**Kick-off memo: four-wheel camera robot car kit**

A distributor of school teaching kits needs a robot car that pupils assemble themselves, drive from a web page over Wi-Fi, and steer by its live camera picture. The schools' contract is tendered again every year, so the price must hold and worn pieces must be replaceable one at a time.

**Volume and cost:** 10,000 kits a year, at most 30 dollars ex works, cells included.

**Car**
- It stores assembled in a 220 x 170 x 125 mm tray and weighs at most 650 g with cells.
- It turns right round in a 300 mm wide lane and crosses cable covers 8 mm high.
- It reaches 0.5 m/s on a level floor with charged cells.
- The lens sits at least 80 mm above the floor, and no part of the car is in its view.
- It survives 15 N upward on any one wheel, as when it is set down hard on a corner.
- Use is indoors and dry.

**Power**
- 7.4 V nominal, 8 W average in mixed driving with video on, and 90 minutes per charge.
- The schools' chargers take protected 18650 cells, 18.4 mm in diameter and 68 mm long. Pupils change them without tools.

**Must fit**
- The ESP32-CAM module: two rows of eight pins at 2.54 mm, rows 22.86 mm apart.
- The schools' stock of TT-type wheels and drives. The shaft is 5.4 mm in diameter, 3.7 mm over two flats and 37 mm over both ends. The two mounting holes are 17.5 mm apart, 20.5 mm from the shaft's axis.

**Classroom**
- Pupils use hand tools only, with no soldering or gluing.
- A shorted motor lead must not burn anything.
- The control lead must not fit where it puts supply voltage on the module.
- Leave places to fix the pupils' own sensors and wiring.

Processes and suppliers are open.

---

### What the floor asks of the wheels

At the 650 g limit each wheel carries 1.6 N. The hardest regular duty is turning, when the tyres scrub sideways. With a friction coefficient of 0.8 and a 33 mm wheel radius, a tyre slips at 0.8 x 1.6 x 33 = 42 N mm, so with the weight evenly shared no drive needs more than about 0.042 N m on a flat floor. The other load case is 15 N up on one wheel, which bends everything between tyre and deck.

### Turning in a 300 mm lane

A steered front axle is the first candidate. With a 130 mm wheelbase and 30 degrees of lock it turns on a radius of 130 / tan 30 = 225 mm, and the lane allows 150.

Two driven wheels and a caster turn on the spot but stick at the cable cover. A 25 mm caster wheel needs a push of 2.6 times its own load to mount an 8 mm edge. With a third of the weight on it that is 0.87 of the car's weight, and two driven wheels can push with only 0.53.

So all four wheels are driven and nothing steers: the two sides run at different speeds. Wheelbase and track are nearly equal, 130 and 125 mm, because a longer car scrubs harder. The car sweeps a circle of about 242 mm.

### Fitting the tray

The drives hang under one deck with their motors toward the middle. A drive reaches 52 mm from its axle, so with motors outward the car would be 2 x (65 + 52) = 234 mm long, over the tray's 220. Turned inward, the tyres set the length at 196 mm.

The cells would sit lowest under the deck, but there the car must be turned over to change them, and the motor leads need the space between the drives. They go on top at the rear, the motor driver in the middle and the camera at the front. A second deck would add a sheet and posts without being needed.

The antenna stands 163.5 mm above the floor in use. It has a friction hinge and folds back 80 degrees, to below the camera bracket's top edge at 110.5 mm.

### One drive, four times

The cost aim decides this: one gearmotor and one symmetrical bracket serve every corner, so 40,000 drives a year share one set of moulds.

A 9,600 rpm brushed motor is geared 3 x 4 x 2 x 2 = 48:1, to 200 rpm. On 33 mm tyres that is 0.69 m/s. At 6 V the drive gives 0.03 N m running and 0.08 N m stalled, so the tyres slip before the motors stall; whether they still do on low cells is to be tested. Turning goes above the running figure for seconds at a time, and how warm repeated turns make the motors has to be measured.

The gears alternate between two axes 11.25 mm apart, so one gear idles on the output axis. The output shaft is therefore two nylon stubs joined through that gear by a 2.5 mm steel pin. The second stub gives the shaft a second bearing, 17.4 mm from the first. With 15 N at the wheel the pin sees 15 x 16.8 = 252 N mm, or 164 MPa if it worked alone, under half of drawn steel wire's yield point. The pin bottoms in both stubs and so sets the end floats; its length is held to ±0.1 mm.

Nylon and acetal meet at every mesh, because unlike plastics wear each other less. The shaft runs greased in the ABS shells; ball bearings would cost eight per car for a light, slow load. The TT holes and flats are kept as given.

### Holding the drive to the deck

A 3 mm acrylic bracket would match the deck. At 15 N the leg carries 15 x 35.9 = 539 N mm. Across a bolt hole in a 12 mm wide leg that is 41 MPa before the hole's own stress peak, too much for a brittle sheet. Mild steel 2 mm thick sees 92 MPa and yields at 140 or more.

The bracket is stamped and bent, and its foot is tapped, so the pupil drives two screws from above and holds no nuts there. A tab on the foot stands in a slot of the deck and aims the wheel.

### Deck, wheels and camera head

The deck is 3 mm acrylic, laser cut. A moulded deck would need a large mould, and its holes could not follow next year's tender. Sixteen 7 x 3 mm slots take the pupils' own additions. Two spare 10 mm holes pass wires, though the motor leads loop about 5 mm above them. Two spare M3 holes near the nose lie 4.5 mm in front of the brackets' feet, and a nut needs 3.2 mm. Placed 4 mm farther back, the feet would leave 2.1 mm of each hole, too little for the screw.

Rims are moulded ABS and push onto the shaft's flats, where small crush ribs take up scatter. The rubber tyres stretch over them, so either can be replaced alone.

The camera stands on a bent acrylic bracket. A servo head would look around, but the car turns on the spot anyway and the price has no room for it. The module plugs into a carrier board with two 8-way sockets. The lens is 91 mm up, 25 mm above the tyres' tops.

### Power that forgives wrong wiring

Two cells in series give 7.4 V. The two motors of one side share a bridge and draw up to 2 A stalled. An L298N is rated for that and is cheap. It loses about 2 V running light, which leaves the 6 V motors near their rating on full cells, and up to 4.9 V at 2 A. A MOSFET bridge would lose less and run longer; its price is to be compared.

Protected cells, a 3 A resettable fuse in the supply and one of 1.5 A in each bridge are to deal with shorted leads. The circuit notes name the fuses, but they aren't among the model's pieces yet.

The control lead has a four-way plug at each end, and the driver's only pins are the row of four for it. Tracks tie the enables to 5 V, because on jumper pins a plug could hang half off the end of a pair and carry 5 V to the module.

The 5 V pair is soldered to the carrier. A two-way plug would also fit the wrong pins of the carrier's rows and put 5 V on the module's signals. The rows have no 5 V pin either, so the control lead cannot pick it up there. A worn pair is replaced together with its carrier.

### Leads

The motor leads come soldered to the motors. They rise through a 12 mm hole in the deck, loop under the driver and round its rear standoffs, and end in screw terminals. The battery pair also passes under the driver and is pinched in a slot inside the box. The antenna's thin lead passes through a second 12 mm hole, and the 5 V pair through the lower slot of the camera bracket.

### Building and mending it

Standoffs and antenna socket go on the deck first, then the four drives with their brackets, the driver, the battery box, the camera bracket with its carrier and module, the leads, and last wheels and cells. One M3 x 8 screw serves 24 joints. The cell lid opens by thumb, wheels pull off, and a front drive comes away with two screws and its leads. For a rear drive the battery box comes off first, because it covers the screws.

### Check against the brief

- **Tray:** met; 196 x 151 x 110.5 mm with the antenna folded, inside 220 x 170 x 125.
- **Mass:** not shown yet; the budget is 550 g with cells, against 650, and the pieces' masses have to be added up and a built car weighed.
- **Lane:** met, 242 of 300 mm.
- **Cable cover:** to be tested. The lowest bracket is 18 mm above the floor and all wheels pull.
- **Speed:** met on charged cells, 0.69 m/s free and about 0.6 with 0.01 N m of drag per wheel, against 0.5. It falls as the cells drain, all the more because the bridge's loss stays.
- **Lens:** met, 91 mm against 80, with a clear view: only the tyres reach past it, by 3.6 mm and over 40 mm lower. It sits 10.5 mm right of the centreline, where the module puts it.
- **15 N on a wheel:** pin and bracket hold by calculation; the plastic joints and the deck are to be tested.
- **8 W:** to be tested. About 0.2 A per motor running light and 0.3 A for the camera make 1.1 A, or 8 W; turns take more, pauses less.
- **90 minutes:** to be tested; 2.6 Ah x 7.4 V / 8 W gives 2.4 hours.
- **Cells, module and TT parts:** met as drawn; the box takes 18.4 x 68 mm cells, the sockets stand 22.86 mm apart, and shaft and mounting holes have the given sizes.
- **Hand tools only:** met; the soldered and glued joints are made before packing.
- **Shorted lead:** open until the fuses are added to the model and tested; missed for a blocked motor. Blocked wheels draw too little to trip the fuses quickly, so only the chip's thermal cut-out limits them; the software, which isn't in the model, has to stop the motors when the link drops. The cut-out guards the chip and not the motors, and a blocked motor could burn a pupil, so before release each motor needs a thermal cut-out on its own can, which the model doesn't have; a fuse would not do, because on low cells a blocked motor draws hardly more than a hard turn takes on full ones. Only 9 mm of the can is bare between the gearbox's neck and the end cap, so a cut-out that fits there has to be found, and a way to hold it on the can and wire it into the lead. It must stay closed in hard driving and open before the can burns skin. How hot motor and heat sink get before it opens is to be tested.
- **Control lead:** met for the four-way lead; no pin that it fits carries more than the module's own 3.3 V. Open for the 5 V pair: its red pin also goes into the battery's pole of the driver's terminal, where it would put 7.4 V on the carrier. Before release the pair needs a keyed connector of its own at the driver, which isn't drawn yet; until then the building sheet must have the poles checked before the cells go in.
- **Pupils' additions:** met by the slots and the two spare screw holes; the 10 mm holes pass wires only.
- **Worn pieces one at a time:** met for tyres, rims, drives and cells; missed for the 5 V pair, the motor and battery leads and the switch, which are soldered or glued in. They need plugs or screws, or the distributor has to agree to replace them as units, which is still to be asked.
- **Cost:** not costed; quotes for 10,000 kits a year have to be summed against the 30 dollars before release. The shared drive, the plain bearings, the fixed camera, the L298N and the shared M3 x 8 screw serve it.

design.py (build123d, millimetres) builds the pieces and their assembly, and ends with product, the parts list, where each made piece names the folder of its shop programs. Its other words: bodies: what moves as one, the first standing still; joins: how the copies of a body hold; joints: a tree, each at 0 in the pose drawn; couples: gears, screws, belts and cables; rolls: how it runs on the floor; cables: drawn only; order: each copy with the way it comes from, and how far; show: about six seconds of the product at work; along: threaded on before the wire is fixed; yearly: how many are made in a year; spec: the ratings, loads, sizes and flows of such a product; drives: what moves each axis; tools: tool points with their payload. Part 1 of 2:

FILE: design.py
"""Four-wheel camera robot car. The nose points to -y, the car's left is +x."""
import math

from build123d import *


DRAFT = 0.6  # degrees, on moulded walls
SLOPE = math.tan(math.radians(DRAFT))
CUT = Mode.SUBTRACT
BASE = (Align.CENTER, Align.CENTER, Align.MIN)

# ---- running gear
WHEELBASE, TRACK = 130, 125
TYRE_R, TYRE_W, TYRE_WALL = 33, 26, 2.1
SHOULDER_R, SHOULDER_Z = 30.3, 11.6
TREAD_ROWS, TREAD_DEPTH, TREAD_BLOCK, TREAD_SLANT = 24, 0.7, 5.8, 3.4
BEAD_STRETCH = 0.8
RIM_R, RIM_HALF, RIM_BORE_R = 24.75, 12.8, 23
BAND_R, BAND_HALF = 25.6, 10.2  # the band between the tyre's beads
WINDOW_R, SPOKES, SPOKE_TIP, SPOKE_ROOT_R, SPOKE_Z = 21.1, 5, 4.6, 10.4, (10.2, 12.4)
CUP_R, CUP_FLOOR, CAP_R, HUB_R = 8, 8.6, 4.8, 5
HUB_END, SOCKET_DEPTH = -14.5, 7.5
SOCKET_PRESS, CRUSH_RIB, CRUSH_RIB_X = 0.02, 0.14, 1.1  # ribs on the socket's flats take up the mouldings' scatter

# ---- gearmotor; its own frame has z along the output shaft, outward, and x toward the motor
GEARBOX_X = 37
CASE_NOSE, CASE_BACK, CASE_H, CASE_HALF, CASE_R = -11.2, 26, 22.5, 9.4, 4
CASE_WALL, ROOM_HALF, ROOM_BACK = 1.3, 8, 23.6
NECK_END, NECK_R, NECK_FLAT = 36, 11.15, 8.6
MOUNT_X, MOUNT_PITCH, MOUNT_HOLE = 20.5, 17.5, 3.1  # TT gearmotor mounting holes
CASE_SCREW_X, CASE_SCREW_Y, CASE_SCREW_SEAT = 22.4, 5, 7.6
PEG_AT, PEG_D = 8.7, 1.6
LUG_X, LUG_W, LUG_H = (31, 34), 3, 0.8
SHAFT_D, SHAFT_FLATS, SHAFT_END, SHAFT_PLAY, SHAFT_BORE = 5.4, 3.7, 18.5, 0.2, 1.35  # TT gearmotor output shaft; it runs greased in the shells
PIN_D, PIN_PRESS, SHELL_PRESS, PIN_PLAY = 2, 0.05, 0.03, 0.12
GEAR_PIN_L, PIN_END_ROOM = 18, 0.55  # shut in at both ends
OUTPUT_PIN_D, OUTPUT_PIN_L, OUTPUT_PIN_TOLERANCE, PIN_FLOOR = 2.5, 24, 0.1, 1.5  # it bottoms in both stubs, so its length sets the end float of the shaft and the second gear
FINE, COARSE = (0.5, 20, 0.4), (0.75, 25, 0.1)  # module, pressure angle and the pinion's shift of the two fast and the two slow stages
BACKLASH, TIP_CLEARANCE = 0.16, 0.2
PINION_Z, CROWN_Z, FIRST_Z, SECOND_Z, LAST_Z = 8, 24, (9, 36), (10, 20), (10, 20)  # 48:1
CENTRES = FINE[0] * sum(FIRST_Z) / 2
NOSE_L, CROWN_NOSE_D, STUB_NOSE_D = 0.6, 3.4, 4  # the hubs run on these noses, which keep the gates' scars clear
SECOND_HUB_D, THIRD_HUB_D = 6.4, 6
CROWN_LEVELS = (-4.3, -2.75, -1.7, 1.8)  # back, tooth root, tooth tip, end of its nose
CROWN_TOOTH = ((6, 1.2, 0.42), (7, 1.45, 0.3))  # radius, root width, tip width
SECOND_LEVELS = (-6, -1.2, 1, 4.85)  # hub end, wheel, pinion, top
SECOND_DRAFT_L = 3.8  # so much of its bore is drafted
THIRD_LEVELS = (1.95, 3, 4.8, 7.85)
OUTPUT_LEVELS = (5.15, 7.65, 7.85)  # wheel, collar
COLLAR_D, STUB_FACE = 7, 0.15 - SECOND_LEVELS[0]
PINION_X, PINION_L, PINION_FLOOR = 15.5, 4.3, 0.7  # the motor's shaft ends on the pinion's floor
KNURL, KNURL_RIDGES, KNURL_L = 0.1, 6, 3  # on the motor's shaft; it bites into the pinion
MOTOR_X, MOTOR_D, MOTOR_FLATS, MOTOR_L, CAN_L, CAN_WALL = 25, 20, 15, 25, 20, 0.5  # 130-size motor
MOTOR_NOSE, MOTOR_TAIL, MOTOR_SHAFT = (6, 1.6), (10, 2), MOTOR_X - PINION_X
ROTOR_SLEEVE_D, ROTOR_PLAY = 3, 0.1  # the rotor's thrust sleeve, and its gap to the front bush
TAG_X, TAG_Z = 6.6, -22
CAP_KEY, CAN_TAB, CAP_EDGE = (2.2, 1.4), (3.2, 2), 2.5
MAGNET_STOP = [(2.2, -13.6), (3.2, -13.6), (4.3, -9), (2.9, -9)]  # ears pressed into the can's flats
STRAP_START, STRAP_W, STRAP_T, STRAP_RING = 28, 9, 0.9, 14
STRAP_STRETCH = 0.35  # it is shorter than what it spans, and presses the motor on its seat

# ---- chassis
DECK_Z, DECK_T, DECK_W, DECK_FRONT, DECK_REAR, DECK_NOSE, DECK_CORNER = 50, 3, 86, -75, 85, 32, 10
DECK_TOP = DECK_Z + DECK_T
M3_HOLE, M2_HOLE = 3.2, 2.2
ANGLE_T, ANGLE_R, ANGLE_W, ANGLE_LEG, ANGLE_FOOT, ANGLE_CORNER = 2, 1, 12, 32, 19, 1.5
TOE_AT, TOE_W, TOE_RISE, TOE_CORNER, TOE_PLAY = 24, 6, DECK_T, 1, 0.15  # a tab on the foot stands in a slot of the deck and aims the wheel
ANGLE_X = GEARBOX_X - CASE_HALF
ANGLE_Y = WHEELBASE / 2 - MOUNT_X
ANGLE_HOLES = (6.6, 14.8)  # inboard of the gearbox; tapped M3
ANGLE_BOLTS = [DECK_Z - TYRE_R + s * MOUNT_PITCH / 2 for s in (-1, 1)]  # below the deck
POST_AF, POST_L = 4.7, 15
POST_TOP = DECK_TOP + POST_L
LEAD_HOLES = [(0, 13.5, 12), (31, 13.5, 10), (-31, 13.5, 10), (0, -33, 12)]
SPARE_HOLES = [(s * 20.5, -55) for s in (-1, 1)]  # a nut clears the brackets' feet
TIE_SLOT, TIE_X, TIE_PITCH, TIE_ROWS, TIE_COUNT = (7, 3), 36, 6, (-31, 43), 4
ANTENNA_AT, ANTENNA_TIP, SMA_D, SMA_HOLE, SMA_AF = (36, -11.5), 163.5, 6.35, 6.5, 8  # RP-SMA, 1/4-36
WHIP_Z, WHIP_R, WHIP_FOLD = DECK_TOP + 4, 4.4, 80
KNUCKLE, TONGUE_W, TONGUE_R, RIVET_D = (21.9, 27.3), 3, 3.2, 1.8  # heights of its seam and its rivet

# ---- motor driver; its own frame lies under the middle of the board
PCB_T, PITCH = 1.6, 2.54
DRIVER_Y, DRIVER_SIZE, DRIVER_HOLES = 14, 43, 37
SINK_W, SINK_H, SINK_FRONT, SINK_WEB, SINK_BACK, SINK_FIN = 23, 24, 5, (13, 15.2), 20.8, 1.1
SINK_FINS, SINK_PIN_Y, SINK_SCREW_Z = (2.9, 6.9), 15.2, 18
SINK_BEAD = (18.6, 0.3)  # along each side fin: its place and radius
SINK_PAD = 17.5  # the web is thicker where the chip's screw is tapped
SINK_PIN_HOLE, SINK_PIN_DEPTH = 1.98, 6  # for the solder pins
BRIDGE_W, BRIDGE_ROOT, BRIDGE_ROWS = 20, 2.85, (9.58, 4.5)  # Multiwatt-15; the legs' roots and their two rows stand so far before its tab's back
TERMINAL_PITCH, TERMINAL_D, TERMINAL_H, TERMINAL_MOUTH = 5, 7.6, 10, 1.72
SIDE_TERMINAL, SUPPLY_TERMINAL = (17.2, -6.4), (-7, -17)
INPUT_HEADER = (7.2, -18.6)
PLUG_L, SPACER_H, HEADER_PIN, PIN_SEAT = 14, 2.5, 0.64, 0.62  # square pins, and the holes that grip them
CORE_D = 0.64  # AWG 22, as thick as a pin, so that one screw clamps both
TERMINAL_SCREW_TIP = TERMINAL_MOUTH + HEADER_PIN / 2

# ---- camera head; the carrier's frame has x to the car's left, y up and z forward
STAND_W, STAND_T, STAND_R, STAND_CORNER, STAND_TOP, STAND_BACK, STAND_HEEL = 47, 3, 3, 2, 110.5, -70, -58
STAND_POSTS = [(s * 12.7, -62.5) for s in (-1, 1)]
CAMERA_Z = 91
CARRIER_W, CARRIER_TALL, CARRIER_LOW, CARRIER_STEP = 42, 35, 28, 6.5
CARRIER_HOLES = [(x, s * y) for x, y in ((-18, 14.5), (17, 11)) for s in (-1, 1)]
ROW_X, ROW_PINS, SOCKET_Y, BREAKOUT_Y, SOCKET_H = -5, 8, 11.43, 15.24, 8.5  # ESP32-CAM: 2 x 8 pins, rows 22.86 apart
SERIAL_AT, SERIAL_PINS = (18, 0), 6
STAND_SLOT = (20.8, 6.6, 0.3)  # lets the pins through
USB_LEGS, USB_SLOT = (-16.2, 4.3), (7, 2.4)  # room for the USB-C socket's legs
CAM_L, CAM_W, CAM_T, CAM_X = 40, 27, 1.2, 0.5
CAM_Z = PCB_T + SOCKET_H + SPACER_H
LENS_X, CARD_X, CARD_SIZE, LATCH_X = -10.5, -11.7, (14.8, 14.6, 1.8), 4.5
FLEX_LATCH = (LATCH_X - 3.6, LATCH_X - 0.9)
COOLER, COOLER_FINS, COOLER_FIN, COOLER_AT, COOLER_GAP = (10, 8.5, 4), 5, 0.9, (15, -1), 0.3  # two, end to end

# ---- battery box; its own frame lies under the middle of the floor
BOX_L, BOX_W, BOX_H, BOX_R, BOX_WALL, BOX_SEAM, LID_T = 92, 42, 21.8, 2, 1.3, 14.3, 1.2
BOX_EDGE = 0.6
BOX_AT, BOX_PAD, BOX_SINK = (2.5, 65.5), 0.8, 0.2  # the screws' heads lie below the floor
BOX_SCREW_HEAD = (5.6, 1.65)  # DIN 965 M3, in nylon because it lies under the cells
BOX_POSTS = [(x, BOX_AT[1] + y) for x in (-19, 19) for y in (-11.5, 11.5)]
CELL_D, CELL_L, CELL_Y = 18.4, 68, 10.1  # 18650 with a protection circuit under its base
CELL_Z = BOX_WALL + CELL_D / 2
SPRING_D, SPRING_WIRE, SPRING_FITTED, SPRING_FREE = 6.8, 0.7, 6, 10
PLATE_T, PLATE_W, PLATE_H, PLATE_Z, PLATE_TAG, PLATE_BEND = 0.4, 11, 11, 5, (3.4, 5.5), 0.5
PLATE_CORNER, TAG_RISE, TAG_HOLE = 1, 1.5, 1.6
DIMPLE_D, DIMPLE_H = 2, 1.2  # stands clear of the posts to reach a flat-top cell's pole, or centres a spring
BARB, BARB_AT = 0.3, (-4.3, -3.4)  # on the contacts' edges; they bite into the posts
LINK_W = 2 * CELL_Y + PLATE_W
LINK_WALL = 2  # the end wall is so thick where the cells' springs press on it
LINK_X = LINK_WALL + 0.1 + PLATE_T - BOX_L / 2  # contact faces
PLATE_X = LINK_X + DIMPLE_H + CELL_L + SPRING_FITTED
BULKHEAD = (PLATE_X + PLATE_T + 0.1, PLATE_X + PLATE_T + 1.3)
CATCH_BAR = (11, 13.6)
LATCH_W, LATCH_WINDOW = 12, (BOX_H - 4, BOX_H - LID_T)
LATCH_BARB, LATCH_PLAY, HOOK_PLAY = 0.45, 0.15, 1.2  # the lid stops on the latch's wall, never on its hook
CELL_RIB, CELL_RIB_X = (0.8, 0.6), (-10, 18)  # under the roof; they hold the cells down, away from where the thumb presses
SWITCH_Y, SWITCH_Z, SWITCH_BODY, SWITCH_THROW = 8, 11, (6, 12, 6), 3
SWITCH_WINDOW, BLANK_PORT = (6.8, 4.4), (6.6, 3, 0.3)  # beside the switch a port is blanked off
LEAD_EXIT = (-15.5, 4, 3.4)
LEAD_GRIP_X, LEAD_GRIP = (40.5, 42), 1.1  # a slot that pinches the two leads
LID_START = BOX_WALL + LATCH_PLAY - BOX_L / 2
HOOK_NOTCH = ((BULKHEAD[0] - 1, BULKHEAD[1] + HOOK_PLAY), (CATCH_BAR[0] - 0.1, CATCH_BAR[1] + 0.2))

# ---- the wheels as they stand: name, side, end, angle
CORNERS = [("front left", 1, -1, 19), ("front right", -1, -1, 29), ("rear right", -1, 1, 40), ("rear left", 1, 1, 45)]


# ================================================================ helpers

def block(x, y, z, mode=Mode.ADD):
    """A box between three pairs of limits, in the part being built."""
    with Locations((sum(x) / 2, sum(y) / 2, sum(z) / 2)):
        Box(abs(x[1] - x[0]), abs(y[1] - y[0]), abs(z[1] - z[0]), mode=mode)


def rod(d, z, at=((0, 0),), mode=Mode.ADD, top=None):
    """Upright cylinders between two heights; cones if top is another diameter."""
    with Locations(*[(x, y, z[0]) for x, y in at]):
        if top is None:
            Cylinder(d / 2, z[1] - z[0], align=BASE, mode=mode)
        else:
            Cone(d / 2, top / 2, z[1] - z[0], align=BASE, mode=mode)


def wedge(x, y, z, taper=DRAFT, mode=Mode.ADD):
    """A drafted block: x and y hold at z[0], and it narrows toward z[1]."""
    with BuildSketch(Plane.XY.offset(z[0])) as foot:
        with Locations((sum(x) / 2, sum(y) / 2)):
            Rectangle(abs(x[1] - x[0]), abs(y[1] - y[0]))
    extrude(foot.sketch, amount=z[1] - z[0], taper=taper, mode=mode)


def both(v):
    return (-v, v)


def polar(r, angle):
    return (r * math.cos(angle), r * math.sin(angle))


def row(count, pitch=PITCH):
    return [(k - (count - 1) / 2) * pitch for k in range(count)]


def outline(points, plane=Plane.XY):
    with BuildSketch(plane) as shape:
        with BuildLine():
            Polyline(*points, close=True)
        make_face()
    return shape.sketch


def flatted(d, flats, z=0):
    """A circle with two flats."""
    with BuildSketch(Plane.XY.offset(z)) as shape:
        Circle(d / 2)
        Rectangle(d + 1, flats, mode=Mode.INTERSECT)
    return shape.sketch


def hexagon(across_flats, z=0):
    with BuildSketch(Plane.XY.offset(z)) as shape:
        RegularPolygon(across_flats / 2, 6, major_radius=False)
    return shape.sketch


def teeth(count, z, form, wheel=False, phase=0.0):
    """An involute pinion or its wheel, with round roots and a tooth on +x, or phase pitches further; strongly shifted pinions have shortened tips."""
    module, pressure, shift = form[0], math.radians(form[1]), -form[2] if wheel else form[2]
    pitch_r = module * count / 2
    base_r = pitch_r * math.cos(pressure)
    tip_r = pitch_r + module * min(1 + shift, 1.25)
    floor_r = pitch_r + module * (shift - 1)  # as deep as the mate's tips reach
    involute = lambda a: math.tan(a) - a
    thick = module * (math.pi / 2 + 2 * shift * math.tan(pressure)) - BACKLASH / 2
    half = lambda r: thick / 2 / pitch_r + involute(pressure) - involute(math.acos(min(1, base_r / r)))
    start_r = max(base_r, floor_r)
    flank = (start_r, (start_r + tip_r) / 2, tip_r)
    step = 2 * math.pi / count
    edges = []
    for k in range(count):
        a = (k + phase) * step
        up, down = ([polar(r, a + s * half(r)) for r in flank] for s in (-1, 1))
        root = [polar(floor_r, a + half(floor_r)), polar(floor_r - TIP_CLEARANCE, a + step / 2), polar(floor_r, a + step - half(floor_r))]
        edges += [Edge.make_three_point_arc(*up), Edge.make_line(up[2], down[2]), Edge.make_three_point_arc(*down[::-1]), Edge.make_three_point_arc(*root)]
        if start_r > floor_r:
            edges += [Edge.make_line(down[0], root[0]), Edge.make_line(root[2], polar(start_r, a + step - half(start_r)))]
    return Pos(Z=z) * Face(Wire(edges))


# ================================================================ wheel

def tyre_section(lift, half_width):
    """The three points of the crown's arc."""
    return (SHOULDER_R + lift, -half_width), (TYRE_R + lift, 0), (SHOULDER_R + lift, half_width)


def make_tyre():
    bead_r, bead_in, bead_out = RIM_R - BEAD_STRETCH, BAND_HALF + 0.05, RIM_HALF - 0.2
    crown = tyre_section(-TREAD_DEPTH, SHOULDER_Z)
    lining = (28, -bead_in), (TYRE_R - TREAD_DEPTH - TYRE_WALL, 0), (28, bead_in)
    half, slant = TREAD_BLOCK / 2, TREAD_SLANT / 2
    with BuildSketch() as pattern:  # one row: a chevron of two blocks, and a block on each shoulder
        for s in (-1, 1):
            add(outline([(-half - slant, s * 1), (half - slant, s * 1), (half + slant, s * 5.6), (-half + slant, s * 5.6)][::s]))
            with Locations((slant, s * 8.9)):
                Rectangle(TREAD_BLOCK, 5)
    with BuildPart() as tread:
        with BuildSketch(Plane.XZ):
            with BuildLine():
                top, root = tyre_section(0, SHOULDER_Z), tyre_section(-2 * TREAD_DEPTH, SHOULDER_Z)
                ThreePointArc(*top)
                ThreePointArc(*root)
                Line(top[0], root[0])
                Line(top[2], root[2])
            make_face()
            for s in (-1, 1):  # the groove inside the shoulder blocks opens outward
                add(outline([(30, s * 5.8), (34, s * 5.8), (34, s * 8.2), (30, s * 6.4)][::s]), mode=CUT)
        revolve(axis=Axis.Z)
        with BuildSketch(*[Plane(Rot(Z=360 / TREAD_ROWS * k) * Plane.YZ.offset(RIM_R + 3).location) for k in range(TREAD_ROWS)]):
            add(pattern.sketch)
        extrude(amount=TYRE_R - RIM_R, mode=Mode.INTERSECT)
    with BuildPart() as tyre:
        with BuildSketch(Plane.XZ):
            with BuildLine():
                ThreePointArc(*crown)
                ThreePointArc(*lining)  # hollow
                for s, shoulder, inner in ((-1, crown[0], lining[0]), (1, crown[2], lining[2])):
                    ThreePointArc(shoulder, (26.5, s * TYRE_W / 2), (bead_r, s * bead_out))
                    Polyline((bead_r, s * bead_out), (bead_r, s * bead_in), inner)
            make_face()
        revolve(axis=Axis.Z)
        add(tread.part)
    return tyre.part


def make_rim():
    under, face = SPOKE_Z
    bore_top = RIM_BORE_R - (under + RIM_HALF) * SLOPE * 1.5
    with BuildPart() as rim:
        barrel = outline([(RIM_BORE_R, -RIM_HALF + 0.5), (RIM_BORE_R + 0.5, -RIM_HALF), (RIM_R - 0.4, -RIM_HALF), (RIM_R, -RIM_HALF + 0.4), (RIM_R, -BAND_HALF),
                          (BAND_R - 0.15, -BAND_HALF), (BAND_R, 0), (BAND_R - 0.15, BAND_HALF), (RIM_R, BAND_HALF), (RIM_R, RIM_HALF - 0.4), (RIM_R - 0.4, RIM_HALF),
                          (23.7, RIM_HALF), (23.3, face), (23.1, 11.9), (22.6, 11.9), (22.3, 11.3), (WINDOW_R + 0.1, 11.3), (WINDOW_R, under), (bore_top, under)], Plane.XZ)
        revolve(barrel, axis=Axis.Z)
        fillet(rim.edges().filter_by(GeomType.CIRCLE).filter_by(lambda e: abs(e.radius - bore_top) < 0.01 and abs(e.arc_center.Z - under) < 0.01), 0.6)
        with BuildSketch(Plane.XY.offset(under)) as star:
            step, tip_r = 2 * math.pi / SPOKES, 22.7
            spread = math.asin(SPOKE_TIP / 2 / tip_r)
            add(outline([p for k in range(SPOKES) for p in (polar(tip_r, k * step - spread), polar(tip_r, k * step + spread), polar(SPOKE_ROOT_R, (k + 0.5) * step))]))
            fillet([v for v in star.vertices() if math.hypot(v.X, v.Y) < SPOKE_ROOT_R + 1], 2.5)
        extrude(amount=face - under)
        hub = outline([(0, HUB_END), (HUB_R - 0.6, HUB_END), (HUB_R - 0.2, HUB_END + 0.4), (HUB_R + 0.1, CUP_FLOOR - 1.7), (CUP_R + 1, CUP_FLOOR - 1.7), (CUP_R + 1.6, under + 0.5), (0, under + 0.5)], Plane.XZ)
        revolve(hub, axis=Axis.Z)
        rib = extrude(outline([(-0.5, 4.5), (0.5, 4.5), (0.65, under + 0.5), (-0.65, under + 0.5)], Plane.YZ.offset(HUB_R - 1)), amount=RIM_BORE_R - HUB_R + 1, mode=Mode.PRIVATE)
        with PolarLocations(0, SPOKES):
            add(rib)
        cup = outline([(0, face + 1), (0, 10.9), (CAP_R - 0.9, 10.9), (CAP_R - 0.2, 10.3), (CAP_R, CUP_FLOOR), (CUP_R - 0.8, CUP_FLOOR), (CUP_R - 0.2, face - 0.4), (CUP_R + 0.2, face), (CUP_R + 0.2, face + 1)], Plane.XZ)
        revolve(cup, axis=Axis.Z, mode=CUT)
        with PolarLocations(14.5, SPOKES):
            with Locations((0, 0, face)):
                Cone(0.4, 0.9, 0.6, mode=CUT)  # dimples
        with BuildSketch(Plane.XY.offset(HUB_END)):  # TT gearmotor double-flat socket
            add(flatted(SHAFT_D - SOCKET_PRESS, SHAFT_FLATS - SOCKET_PRESS))
            with GridLocations(2 * CRUSH_RIB_X, SHAFT_FLATS, 2, 2):
                RegularPolygon(CRUSH_RIB, 4, mode=CUT)
        extrude(amount=SOCKET_DEPTH, mode=CUT)
        loft([flatted(SHAFT_D + 0.8, SHAFT_FLATS + 0.8, HUB_END), flatted(SHAFT_D - 0.4, SHAFT_FLATS - 0.4, HUB_END + 0.7)], mode=CUT)
        rod(3.3, (HUB_END + SOCKET_DEPTH, CUP_FLOOR + 0.3), top=2.9, mode=CUT)  # cored
    return rim.part


# ================================================================ gearbox

def case_outline(inset, back):
    with BuildSketch() as shape:
        with Locations(((CASE_NOSE + inset + back) / 2, 0)):
            Rectangle(back - CASE_NOSE - inset, CASE_H - 2 * inset)
        fillet(shape.vertices().group_by(Axis.X)[0], CASE_R - inset)
    return shape.sketch


def case_shell():
    """What the two shells share, with the seam at z = 0."""
    mounts = [(MOUNT_X, y) for y in both(MOUNT_PITCH / 2)]
    with BuildPart() as room:  # the gears' room
        extrude(case_outline(CASE_WALL, ROOM_BACK), amount=ROOM_HALF, taper=DRAFT)
        fillet(room.edges().group_by(Axis.Z)[-1].sort_by(Axis.X)[:-1], 0.4)
        rod(5.2, (0, ROOM_HALF), mounts, CUT, top=5.4)
        rod(5.6, (0, ROOM_HALF), [(CASE_SCREW_X, y) for y in both(CASE_SCREW_Y)], CUT, top=5.8)
        rod(3.3, (0, ROOM_HALF), [(-PEG_AT, y) for y in both(PEG_AT)], CUT, top=3.5)
        for y in both(1):
            block((MOUNT_X, ROOM_BACK + 1), (y * 6.5, y * CASE_H / 2), (0, ROOM_HALF), CUT)
    with BuildPart() as neck:
        extrude(flatted(2 * NECK_R, 2 * NECK_FLAT).moved(Plane.YZ.offset(CASE_BACK - 1).location), amount=NECK_END)
        wedge((0, NECK_END), both(CASE_H), (0, CASE_HALF), mode=Mode.INTERSECT)
    with BuildPart() as pocket:
        extrude(flatted(MOTOR_D + 0.2, MOTOR_FLATS + 0.1).moved(Plane.YZ.location), amount=2 * NECK_END)
        wedge((MOTOR_X, 2 * NECK_END), both(CASE_H), (0, CASE_HALF), mode=Mode.INTERSECT)
    with BuildPart() as shell:
        extrude(case_outline(0, CASE_BACK), amount=CASE_HALF, taper=DRAFT)
        fillet(shell.edges().group_by(Axis.Z)[-1].sort_by(Axis.X)[:-1], 0.6)
        add(neck.part)
        block((CASE_NOSE - 5, CASE_NOSE + 0.5), both(2.5), (0, 1.3))  # tab
        rod(2.6, (0, 1.3), [(CASE_NOSE - 2.6, 0)], CUT)
        lug = outline([(LUG_X[0], NECK_FLAT - 0.3), (LUG_X[1], NECK_FLAT - 0.3), (LUG_X[1], NECK_FLAT), (LUG_X[0] + 1, NECK_FLAT + LUG_H), (LUG_X[0], NECK_FLAT + LUG_H)], Plane.XZ)
        extrude(lug, amount=LUG_W / 2, both=True)
        add(room.part, mode=CUT)
        add(pocket.part, mode=CUT)
        with Locations((MOTOR_X, 0, 0)):
            Cylinder(MOTOR_NOSE[0] / 2 + 0.05, 4, rotation=(0, 90, 0), mode=CUT)
        rod(MOUNT_HOLE + 0.18, (0, CASE_HALF), mounts, CUT, top=MOUNT_HOLE)
        rod(SHAFT_D + SHAFT_PLAY, (0, CASE_HALF), mode=CUT)
    return shell.part


def make_outer_shell():
    screws = [(CASE_SCREW_X, y) for y in both(CASE_SCREW_Y)]
    with BuildPart() as shell:
        add(case_shell())
        rod(4.4, (CASE_HALF, CASE_HALF + 1.9), [(CENTRES, 0)], top=4.1)  # locating boss
        fillet(shell.edges().group_by(Axis.Z)[-1], 0.8)
        rod(PIN_D + 0.05, (0, GEAR_PIN_L - ROOM_HALF + PIN_END_ROOM), [(CENTRES, 0)], CUT)
        rod(PEG_D + 0.1, (0, 2.5), [(-PEG_AT, y) for y in both(PEG_AT)], CUT)
        rod(M2_HOLE + 0.1, (0, CASE_SCREW_SEAT), screws, CUT, top=M2_HOLE - 0.05)
        rod(4, (CASE_SCREW_SEAT, CASE_HALF), screws, CUT)
    return shell.part


def make_inner_shell():
    with BuildPart() as shell:
        add(case_shell())
        rod(4.2, (-CROWN_LEVELS[0] + 0.1, ROOM_HALF), [(CENTRES, 0)], top=4.4)  # the crown gear's seat
        rod(PIN_D - SHELL_PRESS, (0, ROOM_HALF), [(CENTRES, 0)], CUT)
        pegs = [(-PEG_AT, y) for y in both(PEG_AT)]
        rod(PEG_D, (-1.7, 0), pegs)
        rod(PEG_D - 0.6, (-2, -1.7), pegs, top=PEG_D)
        rod(1.65, (0, 7.6), [(CASE_SCREW_X, y) for y in both(CASE_SCREW_Y)], CUT, top=1.5)
    return shell.part


def make_motor_pinion():
    with BuildPart() as gear:
        extrude(teeth(PINION_Z, 0, FINE, phase=0.5), amount=PINION_L + PINION_FLOOR)
        rod(PIN_D - PIN_PRESS, (0, PINION_L), mode=CUT)
    return gear.part


def make_crown_gear():
    back, root, tip, top = CROWN_LEVELS
    with BuildPart() as gear:
        rod(2 * CROWN_TOOTH[1][0] + 0.2, (back, root))
        tooth = loft([outline([(-wide / 2, root), (wide / 2, root), (narrow / 2, tip), (-narrow / 2, tip)], Plane.YZ.offset(r)) for r, wide, narrow in CROWN_TOOTH], mode=Mode.PRIVATE)
        with PolarLocations(0, CROWN_Z):
            add(tooth)
        extrude(teeth(FIRST_Z[0], root, FINE), amount=top - NOSE_L - root)
        rod(CROWN_NOSE_D, (top - NOSE_L, top))
        rod(PIN_D + PIN_PLAY, (back, top), mode=CUT)
    return gear.part


def make_second_gear():
    end, wheel, pinion, top = SECOND_LEVELS
    with BuildPart() as gear:
        rod(SECOND_HUB_D, (end, wheel), top=SECOND_HUB_D + 0.15)
        extrude(teeth(FIRST_Z[1], wheel, FINE, wheel=True), amount=pinion - wheel)
        extrude(teeth(SECOND_Z[0], pinion, COARSE, phase=0.5), amount=top - pinion)
        rod(OUTPUT_PIN_D + PIN_PLAY, (end, top), mode=CUT)
        rod(OUTPUT_PIN_D + 2 * PIN_PLAY, (end, end + SECOND_DRAFT_L), top=OUTPUT_PIN_D + PIN_PLAY, mode=CUT)
    return gear.part


def make_third_gear():
    end, wheel, pinion, top = THIRD_LEVELS
    with BuildPart() as gear:
        rod(THIRD_HUB_D, (end, wheel))
        extrude(teeth(SECOND_Z[1], wheel, COARSE, wheel=True), amount=pinion - wheel)
        extrude(teeth(LAST_Z[0], pinion, COARSE, phase=0.5), amount=top - pinion)
        rod(PIN_D + PIN_PLAY, (end, top), mode=CUT)
    return gear.part


def output_stub(start):
    """One end of the output shaft: a collar, a journal and two flats, pressed on the steel pin as far as the floor of its bore."""
    with BuildPart() as stub:
        rod(COLLAR_D, (start, OUTPUT_LEVELS[2]))
        rod(SHAFT_D, (OUTPUT_LEVELS[2], CASE_HALF + 1))
        extrude(flatted(SHAFT_D, SHAFT_FLATS, CASE_HALF + 1), amount=SHAFT_END - CASE_HALF - 1)
        chamfer(stub.edges().group_by(Axis.Z)[-1], 0.3)
        rod(OUTPUT_PIN_D - PIN_PRESS, (start, OUTPUT_PIN_L / 2), mode=CUT)
        rod(SHAFT_BORE - 0.1, (OUTPUT_PIN_L / 2 + PIN_FLOOR, SHAFT_END), mode=CUT, top=SHAFT_BORE)
    return stub.part


def make_output_gear():
    wheel, collar, _ = OUTPUT_LEVELS
    with BuildPart() as gear:
        extrude(teeth(LAST_Z[1], wheel, COARSE, wheel=True), amount=collar - wheel)
        rod(OUTPUT_PIN_D - PIN_PRESS, (wheel, collar), mode=CUT)
        add(output_stub(collar))
    return gear.part


def make_inner_stub():
    with BuildPart() as stub:
        rod(STUB_NOSE_D, (STUB_FACE, STUB_FACE + NOSE_L))
        rod(OUTPUT_PIN_D - PIN_PRESS, (STUB_FACE, STUB_FACE + NOSE_L), mode=CUT)
        add(output_stub(STUB_FACE + NOSE_L))
    return stub.part


def strap_side(out):
    """What the strap encloses, grown by out: taut from the neck to the motor's end cap."""
    leg = [(STRAP_START, NECK_FLAT + 0.15 + out), (NECK_END, NECK_FLAT + 0.03 + out), (MOTOR_X + MOTOR_L - STRAP_STRETCH + out, MOTOR_FLATS / 2 - 0.05 + out)]
    with BuildSketch(Plane.XZ) as side:
        add(outline([(x, -z) for x, z in leg] + leg[::-1]))
        fillet(side.vertices().group_by(Axis.X)[-1], 1.6 + out)
    return side.sketch


def make_motor_strap():
    back = MOTOR_X + MOTOR_L
    with BuildPart() as blank:  # two legs and a ring, seen along the motor
        with BuildSketch(Plane.YZ.offset(STRAP_START)):
            Rectangle(STRAP_W + 0.6, CASE_H)
            Circle(STRAP_RING / 2 + 0.3)
        extrude(amount=back + 2 - STRAP_START, taper=DRAFT)
    with BuildPart() as strap:
        extrude(strap_side(STRAP_T), amount=STRAP_RING, both=True)
        extrude(strap_side(0), amount=STRAP_RING, both=True, mode=CUT)
        add(blank.part, mode=Mode.INTERSECT)
        with Locations((back, 0, 0)):
            Cylinder(MOTOR_TAIL[0] / 2 + 0.1, 4, rotation=(0, 90, 0), mode=CUT)
        block((LUG_X[0], LUG_X[1] + 1), both(LUG_W / 2 + 0.3), both(CASE_H), CUT)
    return strap.part


# ================================================================ 130-size motor, bought: shaft along +z from its front face

def can_tabs():
    """The two tabs that hold the end cap."""
    with BuildPart() as tabs:
        with BuildSketch(Plane.XY.offset(-CAN_L)):
            Circle(MOTOR_D / 2)
            Circle(MOTOR_D / 2 - CAN_WALL, mode=CUT)
            Rectangle(MOTOR_D + 1, CAN_TAB[0], mode=Mode.INTERSECT)
        extrude(amount=-CAN_TAB[1])
    return tabs.part


def make_motor_can():
    with BuildPart() as can:
        extrude(flatted(MOTOR_D, MOTOR_FLATS), amount=-CAN_L)
        fillet(can.edges().group_by(Axis.Z)[-1], 0.8)
        rod(MOTOR_NOSE[0], (0, MOTOR_NOSE[1]))
        extrude(flatted(MOTOR_D - 2 * CAN_WALL, MOTOR_FLATS - 2 * CAN_WALL, -CAN_WALL), amount=-CAN_L, mode=CUT)
        rod(5, (-1, MOTOR_NOSE[1] - CAN_WALL), mode=CUT)
        rod(2.6, (0, MOTOR_NOSE[1]), mode=CUT)
        add(can_tabs())
        block(both(CAP_KEY[0] / 2), both(MOTOR_FLATS), (-CAN_L, CAP_KEY[1] - CAN_L), CUT)
        with BuildSketch(*[(Plane.XZ.rotated((0, 0, turn))).offset(MOTOR_FLATS / 2) for turn in (0, 180)]):
            for s in both(1):
                add(outline([(s * x, z) for x, z in MAGNET_STOP][::s]))
        extrude(amount=-0.3, mode=CUT)
    return can.part


def make_motor_magnet():
    with BuildPart() as magnet:
        with BuildSketch(Plane.XY.offset(-16)):
            Circle(MOTOR_D / 2 - CAN_WALL)
            Circle(6.8, mode=CUT)
            with Locations((MOTOR_D / 2, 0)):
                Rectangle(MOTOR_D, 11.5, mode=Mode.INTERSECT)
        extrude(amount=13)
    return magnet.part


def make_motor_bush():
    with BuildPart() as bush:
        rod(5, (0, 1.6))
        rod(PIN_D + 0.04, (0, 1.6), mode=CUT)
    return bush.part


def make_motor_brush():
    """A leaf brush that lies on the commutator, with its solder tag outside the cap."""
    flat = MOTOR_FLATS / 2
    with BuildPart() as brush:
        path = [(1.8, -2), (2, -2), (2, 4), (3.4, 5.4), (3.4, flat + 0.1), (TAG_X + 1.2, flat + 0.1), (TAG_X + 1.2, flat + 0.3), (3.2, flat + 0.3), (3.2, 5.5), (1.8, 4.1)]
        extrude(outline(path, Plane.XY.offset(-1)), amount=2, dir=(0, 0, 1))
    return brush.part


def make_motor_cap():
    with BuildPart() as cap:
        extrude(flatted(MOTOR_D, MOTOR_FLATS, -CAN_L), amount=CAN_L - MOTOR_L)
        fillet(cap.edges().group_by(Axis.Z)[0], CAP_EDGE)
        rod(MOTOR_TAIL[0], (-MOTOR_L - MOTOR_TAIL[1], -MOTOR_L))
        extrude(flatted(MOTOR_D - 3, MOTOR_FLATS - 3, -CAN_L), amount=CAN_L - MOTOR_L + 1.2, mode=CUT)
        rod(5, (-MOTOR_L - 0.4, -CAN_L), mode=CUT)
        rod(2.6, (-MOTOR_L - MOTOR_TAIL[1], -CAN_L), mode=CUT)
        rod(7, (-MOTOR_L - MOTOR_TAIL[1], -MOTOR_L - MOTOR_TAIL[1] + 0.5), mode=CUT)
        add(can_tabs(), mode=CUT)
        for s in both(1):
            block(both(CAP_KEY[0] / 2), (s * (MOTOR_FLATS / 2 - CAN_WALL), s * MOTOR_FLATS / 2), (-CAN_L, CAP_KEY[1] - CAN_L))
            block((s * 3.2, s * 3.4), (0, MOTOR_D), (TAG_Z - 1, TAG_Z + 1), CUT)
    return cap.part


def make_motor_rotor():  # three poles
    with BuildPart() as rotor:
        with BuildSketch(Plane.XY.offset(-14)):
            Circle(6.4)
            Circle(5.4, mode=CUT)
            with PolarLocations(6, 3, start_angle=60):
                Rectangle(4, 1.8, mode=CUT)
            with PolarLocations(3, 3):
                Rectangle(5.4, 1.8)
            Circle(1.8)
        stack = extrude(amount=9)
        rod(ROTOR_SLEEVE_D, (stack.bounding_box().max.Z, -CAN_WALL - ROTOR_PLAY))
        rod(PIN_D, (-MOTOR_L - MOTOR_TAIL[1], MOTOR_SHAFT))
        with BuildSketch(Plane.XY.offset(MOTOR_SHAFT - 0.5)):
            with PolarLocations(PIN_D / 2 - KNURL, KNURL_RIDGES):
                RegularPolygon(2 * KNURL, 4)
        extrude(amount=-KNURL_L)
    return rotor.part


def make_motor_winding():  # three coils and the commutator
    with BuildPart() as coil:
        with BuildSketch(Plane.YZ.offset(1.9)):
            with Locations((0, -9.5)):
                RectangleRounded(4.6, 13, 2)
                Rectangle(1.8, 9, mode=CUT)
        extrude(amount=2.9)
    with BuildPart() as winding:
        with PolarLocations(0, 3):
            add(coil.part)
        rod(6, (-17.5, -15.5))
        rod(3.6, (-23.4, -17.5))
        rod(PIN_D, (-24, -15), mode=CUT)
    return winding.part


# ================================================================ chassis

def driver_holes():
    return [(x, y) for x in both(DRIVER_HOLES / 2) for y in both(DRIVER_HOLES / 2)]


DRIVER_POSTS = [(x, DRIVER_Y + y) for x, y in driver_holes()]
POSTS = DRIVER_POSTS + BOX_POSTS + STAND_POSTS
ANGLE_SCREWS = [(side * (ANGLE_X - hole), end * ANGLE_Y) for _, side, end, _ in CORNERS for hole in ANGLE_HOLES]


def make_deck():
    waist = DECK_FRONT + DECK_NOSE
    with BuildPart() as deck:
        with BuildSketch() as plan:
            with BuildLine():  # the nose is an oval of three arcs
                small = 25
                across, along = DECK_W / 2 - small, DECK_NOSE - small
                large = small + (across ** 2 + along ** 2) / (2 * along)
                turn = math.asin(across / (large - small))
                x, y = large * math.sin(turn), DECK_FRONT + large * (1 - math.cos(turn))
                ThreePointArc((-x, y), (0, DECK_FRONT), (x, y))
                RadiusArc((x, y), (DECK_W / 2, waist), -small)
                RadiusArc((-DECK_W / 2, waist), (-x, y), -small)
                Polyline((DECK_W / 2, waist), (DECK_W / 2, DECK_REAR), (-DECK_W / 2, DECK_REAR), (-DECK_W / 2, waist))
            make_face()
            fillet(plan.vertices().group_by(Axis.Y)[-1], DECK_CORNER)  # the tail
            with Locations(*POSTS, *ANGLE_SCREWS, *SPARE_HOLES):
                Circle(M3_HOLE / 2, mode=CUT)
            with Locations(ANTENNA_AT):
                Circle(SMA_HOLE / 2, mode=CUT)
            for x, y, d in LEAD_HOLES:
                with Locations((x, y)):
                    Circle(d / 2, mode=CUT)
            with Locations(*[(0, y) for y in TIE_ROWS]):
                with GridLocations(2 * TIE_X, TIE_PITCH, 2, TIE_COUNT):
                    RectangleRounded(*TIE_SLOT, 0.8, mode=CUT)
            toe = ANGLE_T + ANGLE_R  # with its bend
            with GridLocations(2 * (ANGLE_X - TOE_AT) + toe, 2 * ANGLE_Y, 2, 2):
                RectangleRounded(toe + 0.8, TOE_W + TOE_PLAY, 0.4, mode=CUT)
        extrude(amount=DECK_T)
    return deck.part


def bent_section(leg, foot, t, r):
    """An angle with its outer corner at the origin, the foot along +x and the leg along +y."""
    with BuildSketch() as shape:
        add(outline([(0, 0), (foot, 0), (foot, t), (t, t), (t, leg), (0, leg)]))
        fillet(shape.vertices().sort_by_distance((t, t))[0], r)
        fillet(shape.vertices().sort_by_distance((0, 0))[0], r + t)
    return shape.sketch


def make_motor_bracket():
    """The leg lies on z = 0 and runs along +y from the deck; the foot stands up at y = 0."""
    with BuildPart() as bracket:
        extrude(Plane.YZ * bent_section(ANGLE_FOOT, ANGLE_LEG, ANGLE_T, ANGLE_R), amount=ANGLE_W / 2, both=True)
        fillet(bracket.edges().filter_by(Axis.Z).group_by(Axis.Y)[-1] + bracket.edges().filter_by(Axis.Y).group_by(Axis.Z)[-1], ANGLE_CORNER)
        toe = Plane((0, ANGLE_T, TOE_AT), x_dir=(0, 0, -1), z_dir=(-1, 0, 0))
        extrude(toe * bent_section(ANGLE_T + TOE_RISE, TOE_AT - ANGLE_FOOT, ANGLE_T, ANGLE_R), amount=TOE_W / 2, both=True)
        roots = bracket.edges().filter_by(Axis.Y).filter_by_position(Axis.Z, ANGLE_FOOT - 0.1, ANGLE_FOOT + 0.1).filter_by_position(Axis.X, -TOE_W / 2 - 0.1, TOE_W / 2 + 0.1)
        fillet(roots + bracket.edges().filter_by(Axis.Z).group_by(Axis.Y)[0], TOE_CORNER)
        rod(M3_HOLE, (0, ANGLE_T), [(0, y) for y in ANGLE_BOLTS], CUT)
        with Locations(*[(0, 0, z) for z in ANGLE_HOLES]):
            Cylinder(1.5, 2 * ANGLE_T + 2, rotation=(90, 0, 0), mode=CUT)  # M3
    return bracket.part


def make_standoff():
    with BuildPart() as post:
        extrude(hexagon(POST_AF), amount=POST_L)
        rod(3, (0, POST_L), mode=CUT)  # M3
        r = POST_AF / 2
        revolve(outline([(0, 0), (r, 0), (r + 1, 1), (r + 1, POST_L - 1), (r, POST_L), (0, POST_L)], Plane.XZ), axis=Axis.Z, mode=Mode.INTERSECT)
    return post.part


def stand_slots():
    return [(ROW_X, s * (SOCKET_Y + BREAKOUT_Y) / 2) for s in (-1, 1)]


def make_camera_bracket():
    """The foot lies on z = 0 and runs along +y from the front face."""
    height, foot, front = STAND_TOP - POST_TOP, STAND_HEEL - STAND_BACK + STAND_T, STAND_BACK - STAND_T
    with BuildPart() as stand:
        extrude(Plane.YZ * bent_section(height, foot, STAND_T, STAND_R), amount=STAND_W / 2, both=True)
        fillet(stand.edges().filter_by(Axis.Z).group_by(Axis.Y)[-1] + stand.edges().filter_by(Axis.Y).group_by(Axis.Z)[-1], STAND_CORNER)
        rod(M3_HOLE, (0, STAND_T), [(x, y - front) for x, y in STAND_POSTS], CUT)
        with BuildSketch(Plane.XZ.shift_origin((0, 0, CAMERA_Z - POST_TOP))):
            with Locations(*CARRIER_HOLES):
                Circle(M2_HOLE / 2)
            with Locations(*stand_slots()):
                RectangleRounded(*STAND_SLOT)
            with Locations(*[(USB_LEGS[0], v) for v in both(USB_LEGS[1])]):
                SlotOverall(*USB_SLOT)
        extrude(amount=-STAND_T, mode=CUT)
    return stand.part


# ================================================================ antenna, bought

def make_antenna_socket():
    """RP-SMA bulkhead socket; z = 0 is the face under the deck."""
    with BuildPart() as socket:
        extrude(hexagon(SMA_AF), amount=-2)
        rod(SMA_D, (0, 11))
        rod(2.6, (-5, -2))
        rod(4.6, (9, 11), mode=CUT)
    return socket.part


def make_antenna_washer():
    with BuildPart() as washer:
        rod(10, (0, 0.6))
        rod(SMA_HOLE, (0, 0.6), mode=CUT)
    return washer.part


def make_antenna_nut():
    with BuildPart() as nut:
        extrude(hexagon(SMA_AF), amount=2.4)
        rod(SMA_D, (0, 2.4), mode=CUT)
    return nut.part


def make_antenna_base():
    """The coupling nut, and the knuckle's tongue with its rivet."""
    seam, pivot = KNUCKLE
    with BuildPart() as base:
        side = [(0, 4), (SMA_D / 2, 4), (SMA_D / 2, 0), (4.1, 0), (4.5, 0.4), (4.5, 7.4), (4, 7.6), (4, 8), (WHIP_R, 8.3), (WHIP_R, seam - 0.3), (WHIP_R - 0.3, seam), (0, seam)]
        revolve(outline(side, Plane.XZ), axis=Axis.Z)
        with PolarLocations(4.6, 18):  # knurl
            with Locations((0, 0, 3.9)):
                Box(0.6, 0.5, 5.6, mode=CUT)
        block(both(TONGUE_W / 2), both(TONGUE_R), KNUCKLE)
        with Locations((0, 0, pivot)):
            Cylinder(TONGUE_R, TONGUE_W, rotation=(0, 90, 0))
            Cylinder(RIVET_D / 2, 2 * WHIP_R - 0.6, rotation=(0, 90, 0))
    return base.part


def make_antenna():
    """The whip; its fork is rounded toward +y, the way it folds."""
    length, (seam, pivot), play = ANTENNA_TIP - WHIP_Z, KNUCKLE, 0.1
    with BuildPart() as whip:
        with BuildSketch(Plane.XZ):
            with BuildLine():
                side = [(0, seam + play), (WHIP_R, seam + play), (WHIP_R, 41), (4.2, 41.2), (4.35, 41.5), (3.75, 61), (3.45, length - 10), (3.1, length - 9.8), (3.45, length - 9.5),
                        (3.45, length - 9), (3.1, length - 8.8), (3.5, length - 8.5), (3.5, length - 3.5)]
                Polyline((0, length), *side)
                RadiusArc(side[-1], (0, length), -3.5)
            make_face()
        revolve(axis=Axis.Z)
        with BuildSketch(Plane.YZ.shift_origin((0, 0, pivot))):
            Rectangle(2 * WHIP_R, 2 * WHIP_R, align=(Align.MIN, Align.MAX))
            Circle(pivot - seam - play, mode=CUT)
        extrude(amount=WHIP_R + 1, both=True, mode=CUT)
        block(both(TONGUE_W / 2 + play / 2), (-TONGUE_R - play, WHIP_R), (seam, pivot + TONGUE_R + play), CUT)
        with Locations((0, 0, pivot)):
            Cylinder(RIVET_D / 2 + 0.03, 2 * WHIP_R + 1, rotation=(0, 90, 0), mode=CUT)
    return whip.part


# ================================================================ connectors, bought; z = 0 is the board's face

def make_header_pin():
    with BuildPart() as pin:
        block(both(HEADER_PIN / 2), both(HEADER_PIN / 2), (-3, SPACER_H + 6))
    return pin.part

def make_header_strip(count):
    with BuildPart() as strip:
        with BuildSketch() as plan:
            with GridLocations(PITCH, 0, count, 1):
                add(outline([(x * a, y * b) for x, y, flip in ((1, -1, 1), (1, 1, -1), (-1, 1, 1), (-1, -1, -1)) for a, b in ((0.9, 1.25), (PITCH / 2, 0.9))[::flip]]))
                Rectangle(PIN_SEAT, PIN_SEAT, mode=CUT)
        extrude(amount=SPACER_H)
    return strip.part


def make_plug(count, length=PLUG_L):
    """Crimp housings side by side, for 0.64 mm square pins at 2.54."""
    with BuildPart() as plug:
        block(both(count * PITCH / 2 - 0.02), both(1.25), (0, length))
        for x in row(count):
            block((x - PIN_SEAT / 2, x + PIN_SEAT / 2), both(PIN_SEAT / 2), (0, 6.5), CUT)
            block((x - 0.85, x + 0.85), both(0.85), (length - 2, length), CUT)
            if length == PLUG_L:
                block((x - 0.7, x + 0.7), (-1.25, -0.95), (5, 9), CUT)  # the contact's latch
    return plug.part


def make_pin_plug():
    with BuildPart() as plug:
        block(both(1.25), both(1.25), (0, 12))
        block(both(HEADER_PIN / 2), both(HEADER_PIN / 2), (-5.5, 0))
        block(both(0.85), both(0.85), (10, 12), CUT)
    return plug.part


def make_module_socket():
    with BuildPart() as socket:
        block(both(ROW_PINS * PITCH / 2 + 0.1), both(1.25), (0, SOCKET_H))
        for x in row(ROW_PINS):
            block((x - PIN_SEAT / 2, x + PIN_SEAT / 2), both(PIN_SEAT / 2), (SOCKET_H - 6.5, SOCKET_H), CUT)
            block((x - 0.3, x + 0.3), both(0.15), (-3, 0))
    return socket.part


def make_terminal(count):
    """Screw terminal at 5 mm; the wires enter from -y."""
    front = -TERMINAL_D / 2
    with BuildPart() as body:
        side = outline([(front, 0), (-front, 0), (-front, 6), (2.4, TERMINAL_H), (-2.6, TERMINAL_H), (front, 6.6)], Plane.YZ)
        extrude(side, amount=count * TERMINAL_PITCH / 2, both=True)
        for x in row(count, TERMINAL_PITCH):
            block((x - 1.8, x + 1.8), (front, 2), (1, 5.6), CUT)
            rod(3.6, (5, TERMINAL_H), [(x, 0)], CUT)
            rod(1, (0, 1), [(x, 0)], CUT)
        for x in row(count - 1, TERMINAL_PITCH):  # a groove between two poles
            block((x - 0.25, x + 0.25), (front, front + 0.4), (0, TERMINAL_H), CUT)
    return body.part


def make_terminal_clamp():
    with BuildPart() as clamp:
        block(both(1.8), (-2.6, 2), (1, 5.6))
        block(both(1.4), (-2.6, 1.4), (1.4, 4.2), CUT)
        rod(2.5, (4.2, 5.6), mode=CUT)  # M2.5
        rod(1, (-3.2, 1))
    return clamp.part


def make_terminal_screw():
    with BuildPart() as screw:
        rod(2.5, (TERMINAL_SCREW_TIP, 7))
        rod(3.4, (7, 8.8))
        block(both(2), both(0.3), (8.1, 8.8), CUT)
    return screw.part


# ================================================================ motor driver

def bridge_legs():
    return [(x, SINK_WEB[0] - BRIDGE_ROWS[k % 2]) for k, x in enumerate(row(15, PITCH / 2))]


def sink_pins():
    return [(x, SINK_PIN_Y) for x in both(SINK_FINS[1])]


TERMINALS = [(2, (SIDE_TERMINAL[0], SIDE_TERMINAL[1]), 90), (2, (-SIDE_TERMINAL[0], SIDE_TERMINAL[1]), -90), (3, SUPPLY_TERMINAL, 0)]


def terminal_poles():
    return [(x + u * math.cos(math.radians(turn)), y + u * math.sin(math.radians(turn)), turn) for count, (x, y), turn in TERMINALS for u in row(count, TERMINAL_PITCH)]


def driver_pins():
    return [(INPUT_HEADER[0] + u, INPUT_HEADER[1]) for u in row(4)]


def make_driver_board():
    with BuildPart() as board:
        with BuildSketch():
            RectangleRounded(DRIVER_SIZE, DRIVER_SIZE, 1)
        extrude(amount=PCB_T)
        rod(M3_HOLE, (0, PCB_T), driver_holes(), CUT)
        rod(1, (0, PCB_T), bridge_legs() + driver_pins(), CUT)
        rod(1.3, (0, PCB_T), [p[:2] for p in terminal_poles()], CUT)
        rod(PIN_D + 0.2, (0, PCB_T), sink_pins(), CUT)
    return board.part


def sink_section():
    with BuildSketch() as shape:
        with Locations((0, sum(SINK_WEB) / 2)):
            Rectangle(SINK_W, SINK_WEB[1] - SINK_WEB[0])
        with Locations(*[(x, (SINK_FRONT + SINK_BACK) / 2) for x in both((SINK_W - SINK_FIN) / 2)]):
            Rectangle(SINK_FIN, SINK_BACK - SINK_FRONT)
        with Locations(*[(x, (SINK_WEB[1] + SINK_BACK) / 2) for fin in SINK_FINS for x in both(fin)]):
            Rectangle(SINK_FIN, SINK_BACK - SINK_WEB[1])
        with Locations((0, (SINK_WEB[1] + SINK_PAD) / 2)):
            Rectangle(2 * SINK_FINS[0], SINK_PAD - SINK_WEB[1])
        with Locations(*sink_pins()):
            Circle(1.8)
        with Locations(*[(x, SINK_BEAD[0]) for x in both(SINK_W / 2)]):
            Circle(SINK_BEAD[1])
        fillet(shape.vertices().filter_by(lambda v: abs(v.Y - SINK_BACK) < 0.01 or abs(v.Y - SINK_FRONT) < 0.01), 0.4)
    return shape.sketch


def make_driver_heat_sink():
    with BuildPart() as sink:
        extrude(sink_section(), amount=SINK_H)
        with Locations((0, SINK_WEB[0], SINK_SCREW_Z)):
            Cylinder(1.5, 2 * (SINK_PAD - SINK_WEB[0]), rotation=(90, 0, 0), mode=CUT)  # M3
        rod(SINK_PIN_HOLE, (0, SINK_PIN_DEPTH), sink_pins(), CUT)
    return sink.part


def make_bridge_tab():
    back = SINK_WEB[0]
    with BuildPart() as tab:
        face = outline([(-BRIDGE_W / 2, 3.5), (BRIDGE_W / 2, 3.5), (BRIDGE_W / 2, 19.5), (BRIDGE_W / 2 - 1.5, 21), (1.5 - BRIDGE_W / 2, 21), (-BRIDGE_W / 2, 19.5)], Plane.XZ.offset(-back))
        extrude(face, amount=1.6)
        with Locations((0, back, SINK_SCREW_Z)):
            Cylinder(1.9, 4, rotation=(90, 0, 0), mode=CUT)
    return tab.part


def make_bridge_leg(reach):
    """Cranked from the chip's body to its hole at the origin, which lies reach before the tab's back."""
    root = reach - BRIDGE_ROOT
    with BuildPart() as leg:
        side = outline([(root + 0.25, 5), (root - 0.25, 5), (root - 0.25, 2.9), (-0.25, 2.2), (-0.25, -3), (0.25, -3), (0.25, 1.8), (root + 0.25, 2.5)], Plane.YZ)
        extrude(side, amount=0.33, both=True)
    return leg.part


def make_bridge_chip():
    back = SINK_WEB[0]
    with BuildPart() as chip:
        block(both(BRIDGE_W / 2), (back - 4.6, back - 1.6), (3.5, 14.2))
        for x, _ in bridge_legs():
            block((x - 0.33, x + 0.33), (back - BRIDGE_ROOT - 0.25, back - BRIDGE_ROOT + 0.25), (3.5, 5), CUT)
    return chip.part


# ================================================================ camera head

def carrier_pins(y):
    return [(ROW_X + u, s * y) for s in (-1, 1) for u in row(ROW_PINS)]


def carrier_outline():
    with BuildSketch() as shape:
        half = [(-CARRIER_W / 2, CARRIER_TALL / 2), (CARRIER_STEP, CARRIER_TALL / 2), (CARRIER_STEP, CARRIER_LOW / 2), (CARRIER_W / 2, CARRIER_LOW / 2)]
        add(outline([(x, -y) for x, y in half] + half[::-1]))
        fillet(shape.vertices().filter_by(lambda v: abs(v.X - CARRIER_STEP) > 0.01 or abs(v.Y) > CARRIER_LOW / 2 + 0.01), 2)
        fillet(shape.vertices().filter_by(lambda v: abs(v.X - CARRIER_STEP) < 0.01 and abs(v.Y) < CARRIER_LOW / 2 + 0.01), 1)
    return shape.sketch


def make_carrier_board():
    with BuildPart() as board:
        extrude(carrier_outline(), amount=PCB_T)
        rod(M2_HOLE, (0, PCB_T), CARRIER_HOLES, CUT)
        rod(1, (0, PCB_T), carrier_pins(SOCKET_Y) + carrier_pins(BREAKOUT_Y) + [(SERIAL_AT[0], SERIAL_AT[1] + v) for v in row(SERIAL_PINS)], CUT)
    return board.part


def make_camera_module():
    """The ESP32-CAM's board with its small parts; z = 0 is its back."""
    with BuildPart() as module:
        with BuildSketch():
            with Locations((CAM_X, 0)):
                RectangleRounded(CAM_L, CAM_W, 2)
        extrude(amount=CAM_T)
        rod(1, (0, CAM_T), carrier_pins(SOCKET_Y), CUT)
        for x, y in ((-2.5, 6), (-0.5, 6), (-1.5, 8.4), (-2.5, -5.5), (-0.5, -5.5), (-1.5, -8), (-6, 8.6), (-9, 8.6), (5.5, -10.3), (9, -11.2)):
            block((x - 0.7, x + 0.7), (y - 0.6, y + 0.6), (CAM_T, CAM_T + 0.8))
        block((-5.5, CAM_X + CAM_L / 2), both(9), (-0.8, 0))  # radio module
        rod(0.7, (-0.8, 0), [(-5.5, y) for y in row(10, PITCH / 2)], CUT)  # its edge contacts
        block((-14, -9), (-3, 3), (-1.6, 0))  # memory
        block((-18.5, -15.5), (3, 9), (-2, 0))  # reset button
        block((-17, -10.5), (-8.5, -5), (-1.8, 0))  # regulator
        block((CAM_X + 13, CAM_X + 16), (-8.5, -5.5), (-2, -0.8))  # antenna socket
    return module.part


def make_radio_can():
    with BuildPart() as can:
        block((-4.5, 12.5), both(7.9), (-3.2, -0.8))
        fillet(can.edges().group_by(Axis.Z)[0], 0.4)
    return can.part


def make_card_slot():
    length, width, height = CARD_SIZE
    with BuildPart() as slot:
        block((CARD_X - length / 2, CARD_X + length / 2), both(width / 2), (CAM_T, CAM_T + height))
        block((CARD_X - length / 2, CARD_X + 5), both(5.7), (CAM_T + 0.4, CAM_T + height - 0.3), CUT)  # microSD
        cover = (CAM_T + height - 0.3, CAM_T + height)
        for x, y in (((-6.2, -1.8), (-6.1, -5.8)), ((-6.2, -1.8), (-4.9, -4.6)), ((-2.1, -1.8), (-6.1, -4.6)), ((2, 6), (5.8, 6.2))):  # springs lanced from its cover
            block([CARD_X + v for v in x], y, cover, CUT)
        with Locations((CARD_X + 1, 0, CAM_T)):  # solder tabs
            with GridLocations(10, width, 2, 2):
                Box(1.8, 1.8, 0.3, align=BASE)
    return slot.part


def make_flex_socket():
    with BuildPart() as socket:
        block((LATCH_X - 2.5, LATCH_X + 2.5), both(8.7), (CAM_T, CAM_T + 2))
        block((LATCH_X + 1, LATCH_X + 2.5), both(6.5), (CAM_T + 1.4, CAM_T + 2), CUT)
        block((LATCH_X - 2.5, LATCH_X), both(6.3), (CAM_T + 0.9, CAM_T + 1.1), CUT)  # 24 contacts at 0.5
        add(make_flex_latch(), mode=CUT)
    return socket.part


def make_flex_latch():
    with BuildPart() as latch:
        block(FLEX_LATCH, both(7.8), (CAM_T + 1.1, CAM_T + 2))
        chamfer(latch.edges().filter_by(Axis.Z).group_by(Axis.X)[0], 0.8)
    return latch.part


def make_module_pad():
    """The tinned pad and the cone of solder round a header pin."""
    with BuildPart() as pad:
        rod(2, (0, 1.1), top=1.1)
        block(both(HEADER_PIN / 2 + 0.02), both(HEADER_PIN / 2 + 0.02), (0, 1.1), CUT)
    return pad.part


def make_lamp():
    with BuildPart() as lamp:
        block((7.5, 10.5), (9, 12), (CAM_T, CAM_T + 0.7))
        rod(2.4, (CAM_T + 0.7, CAM_T + 0.9), [(9, 10.5)])
    return lamp.part
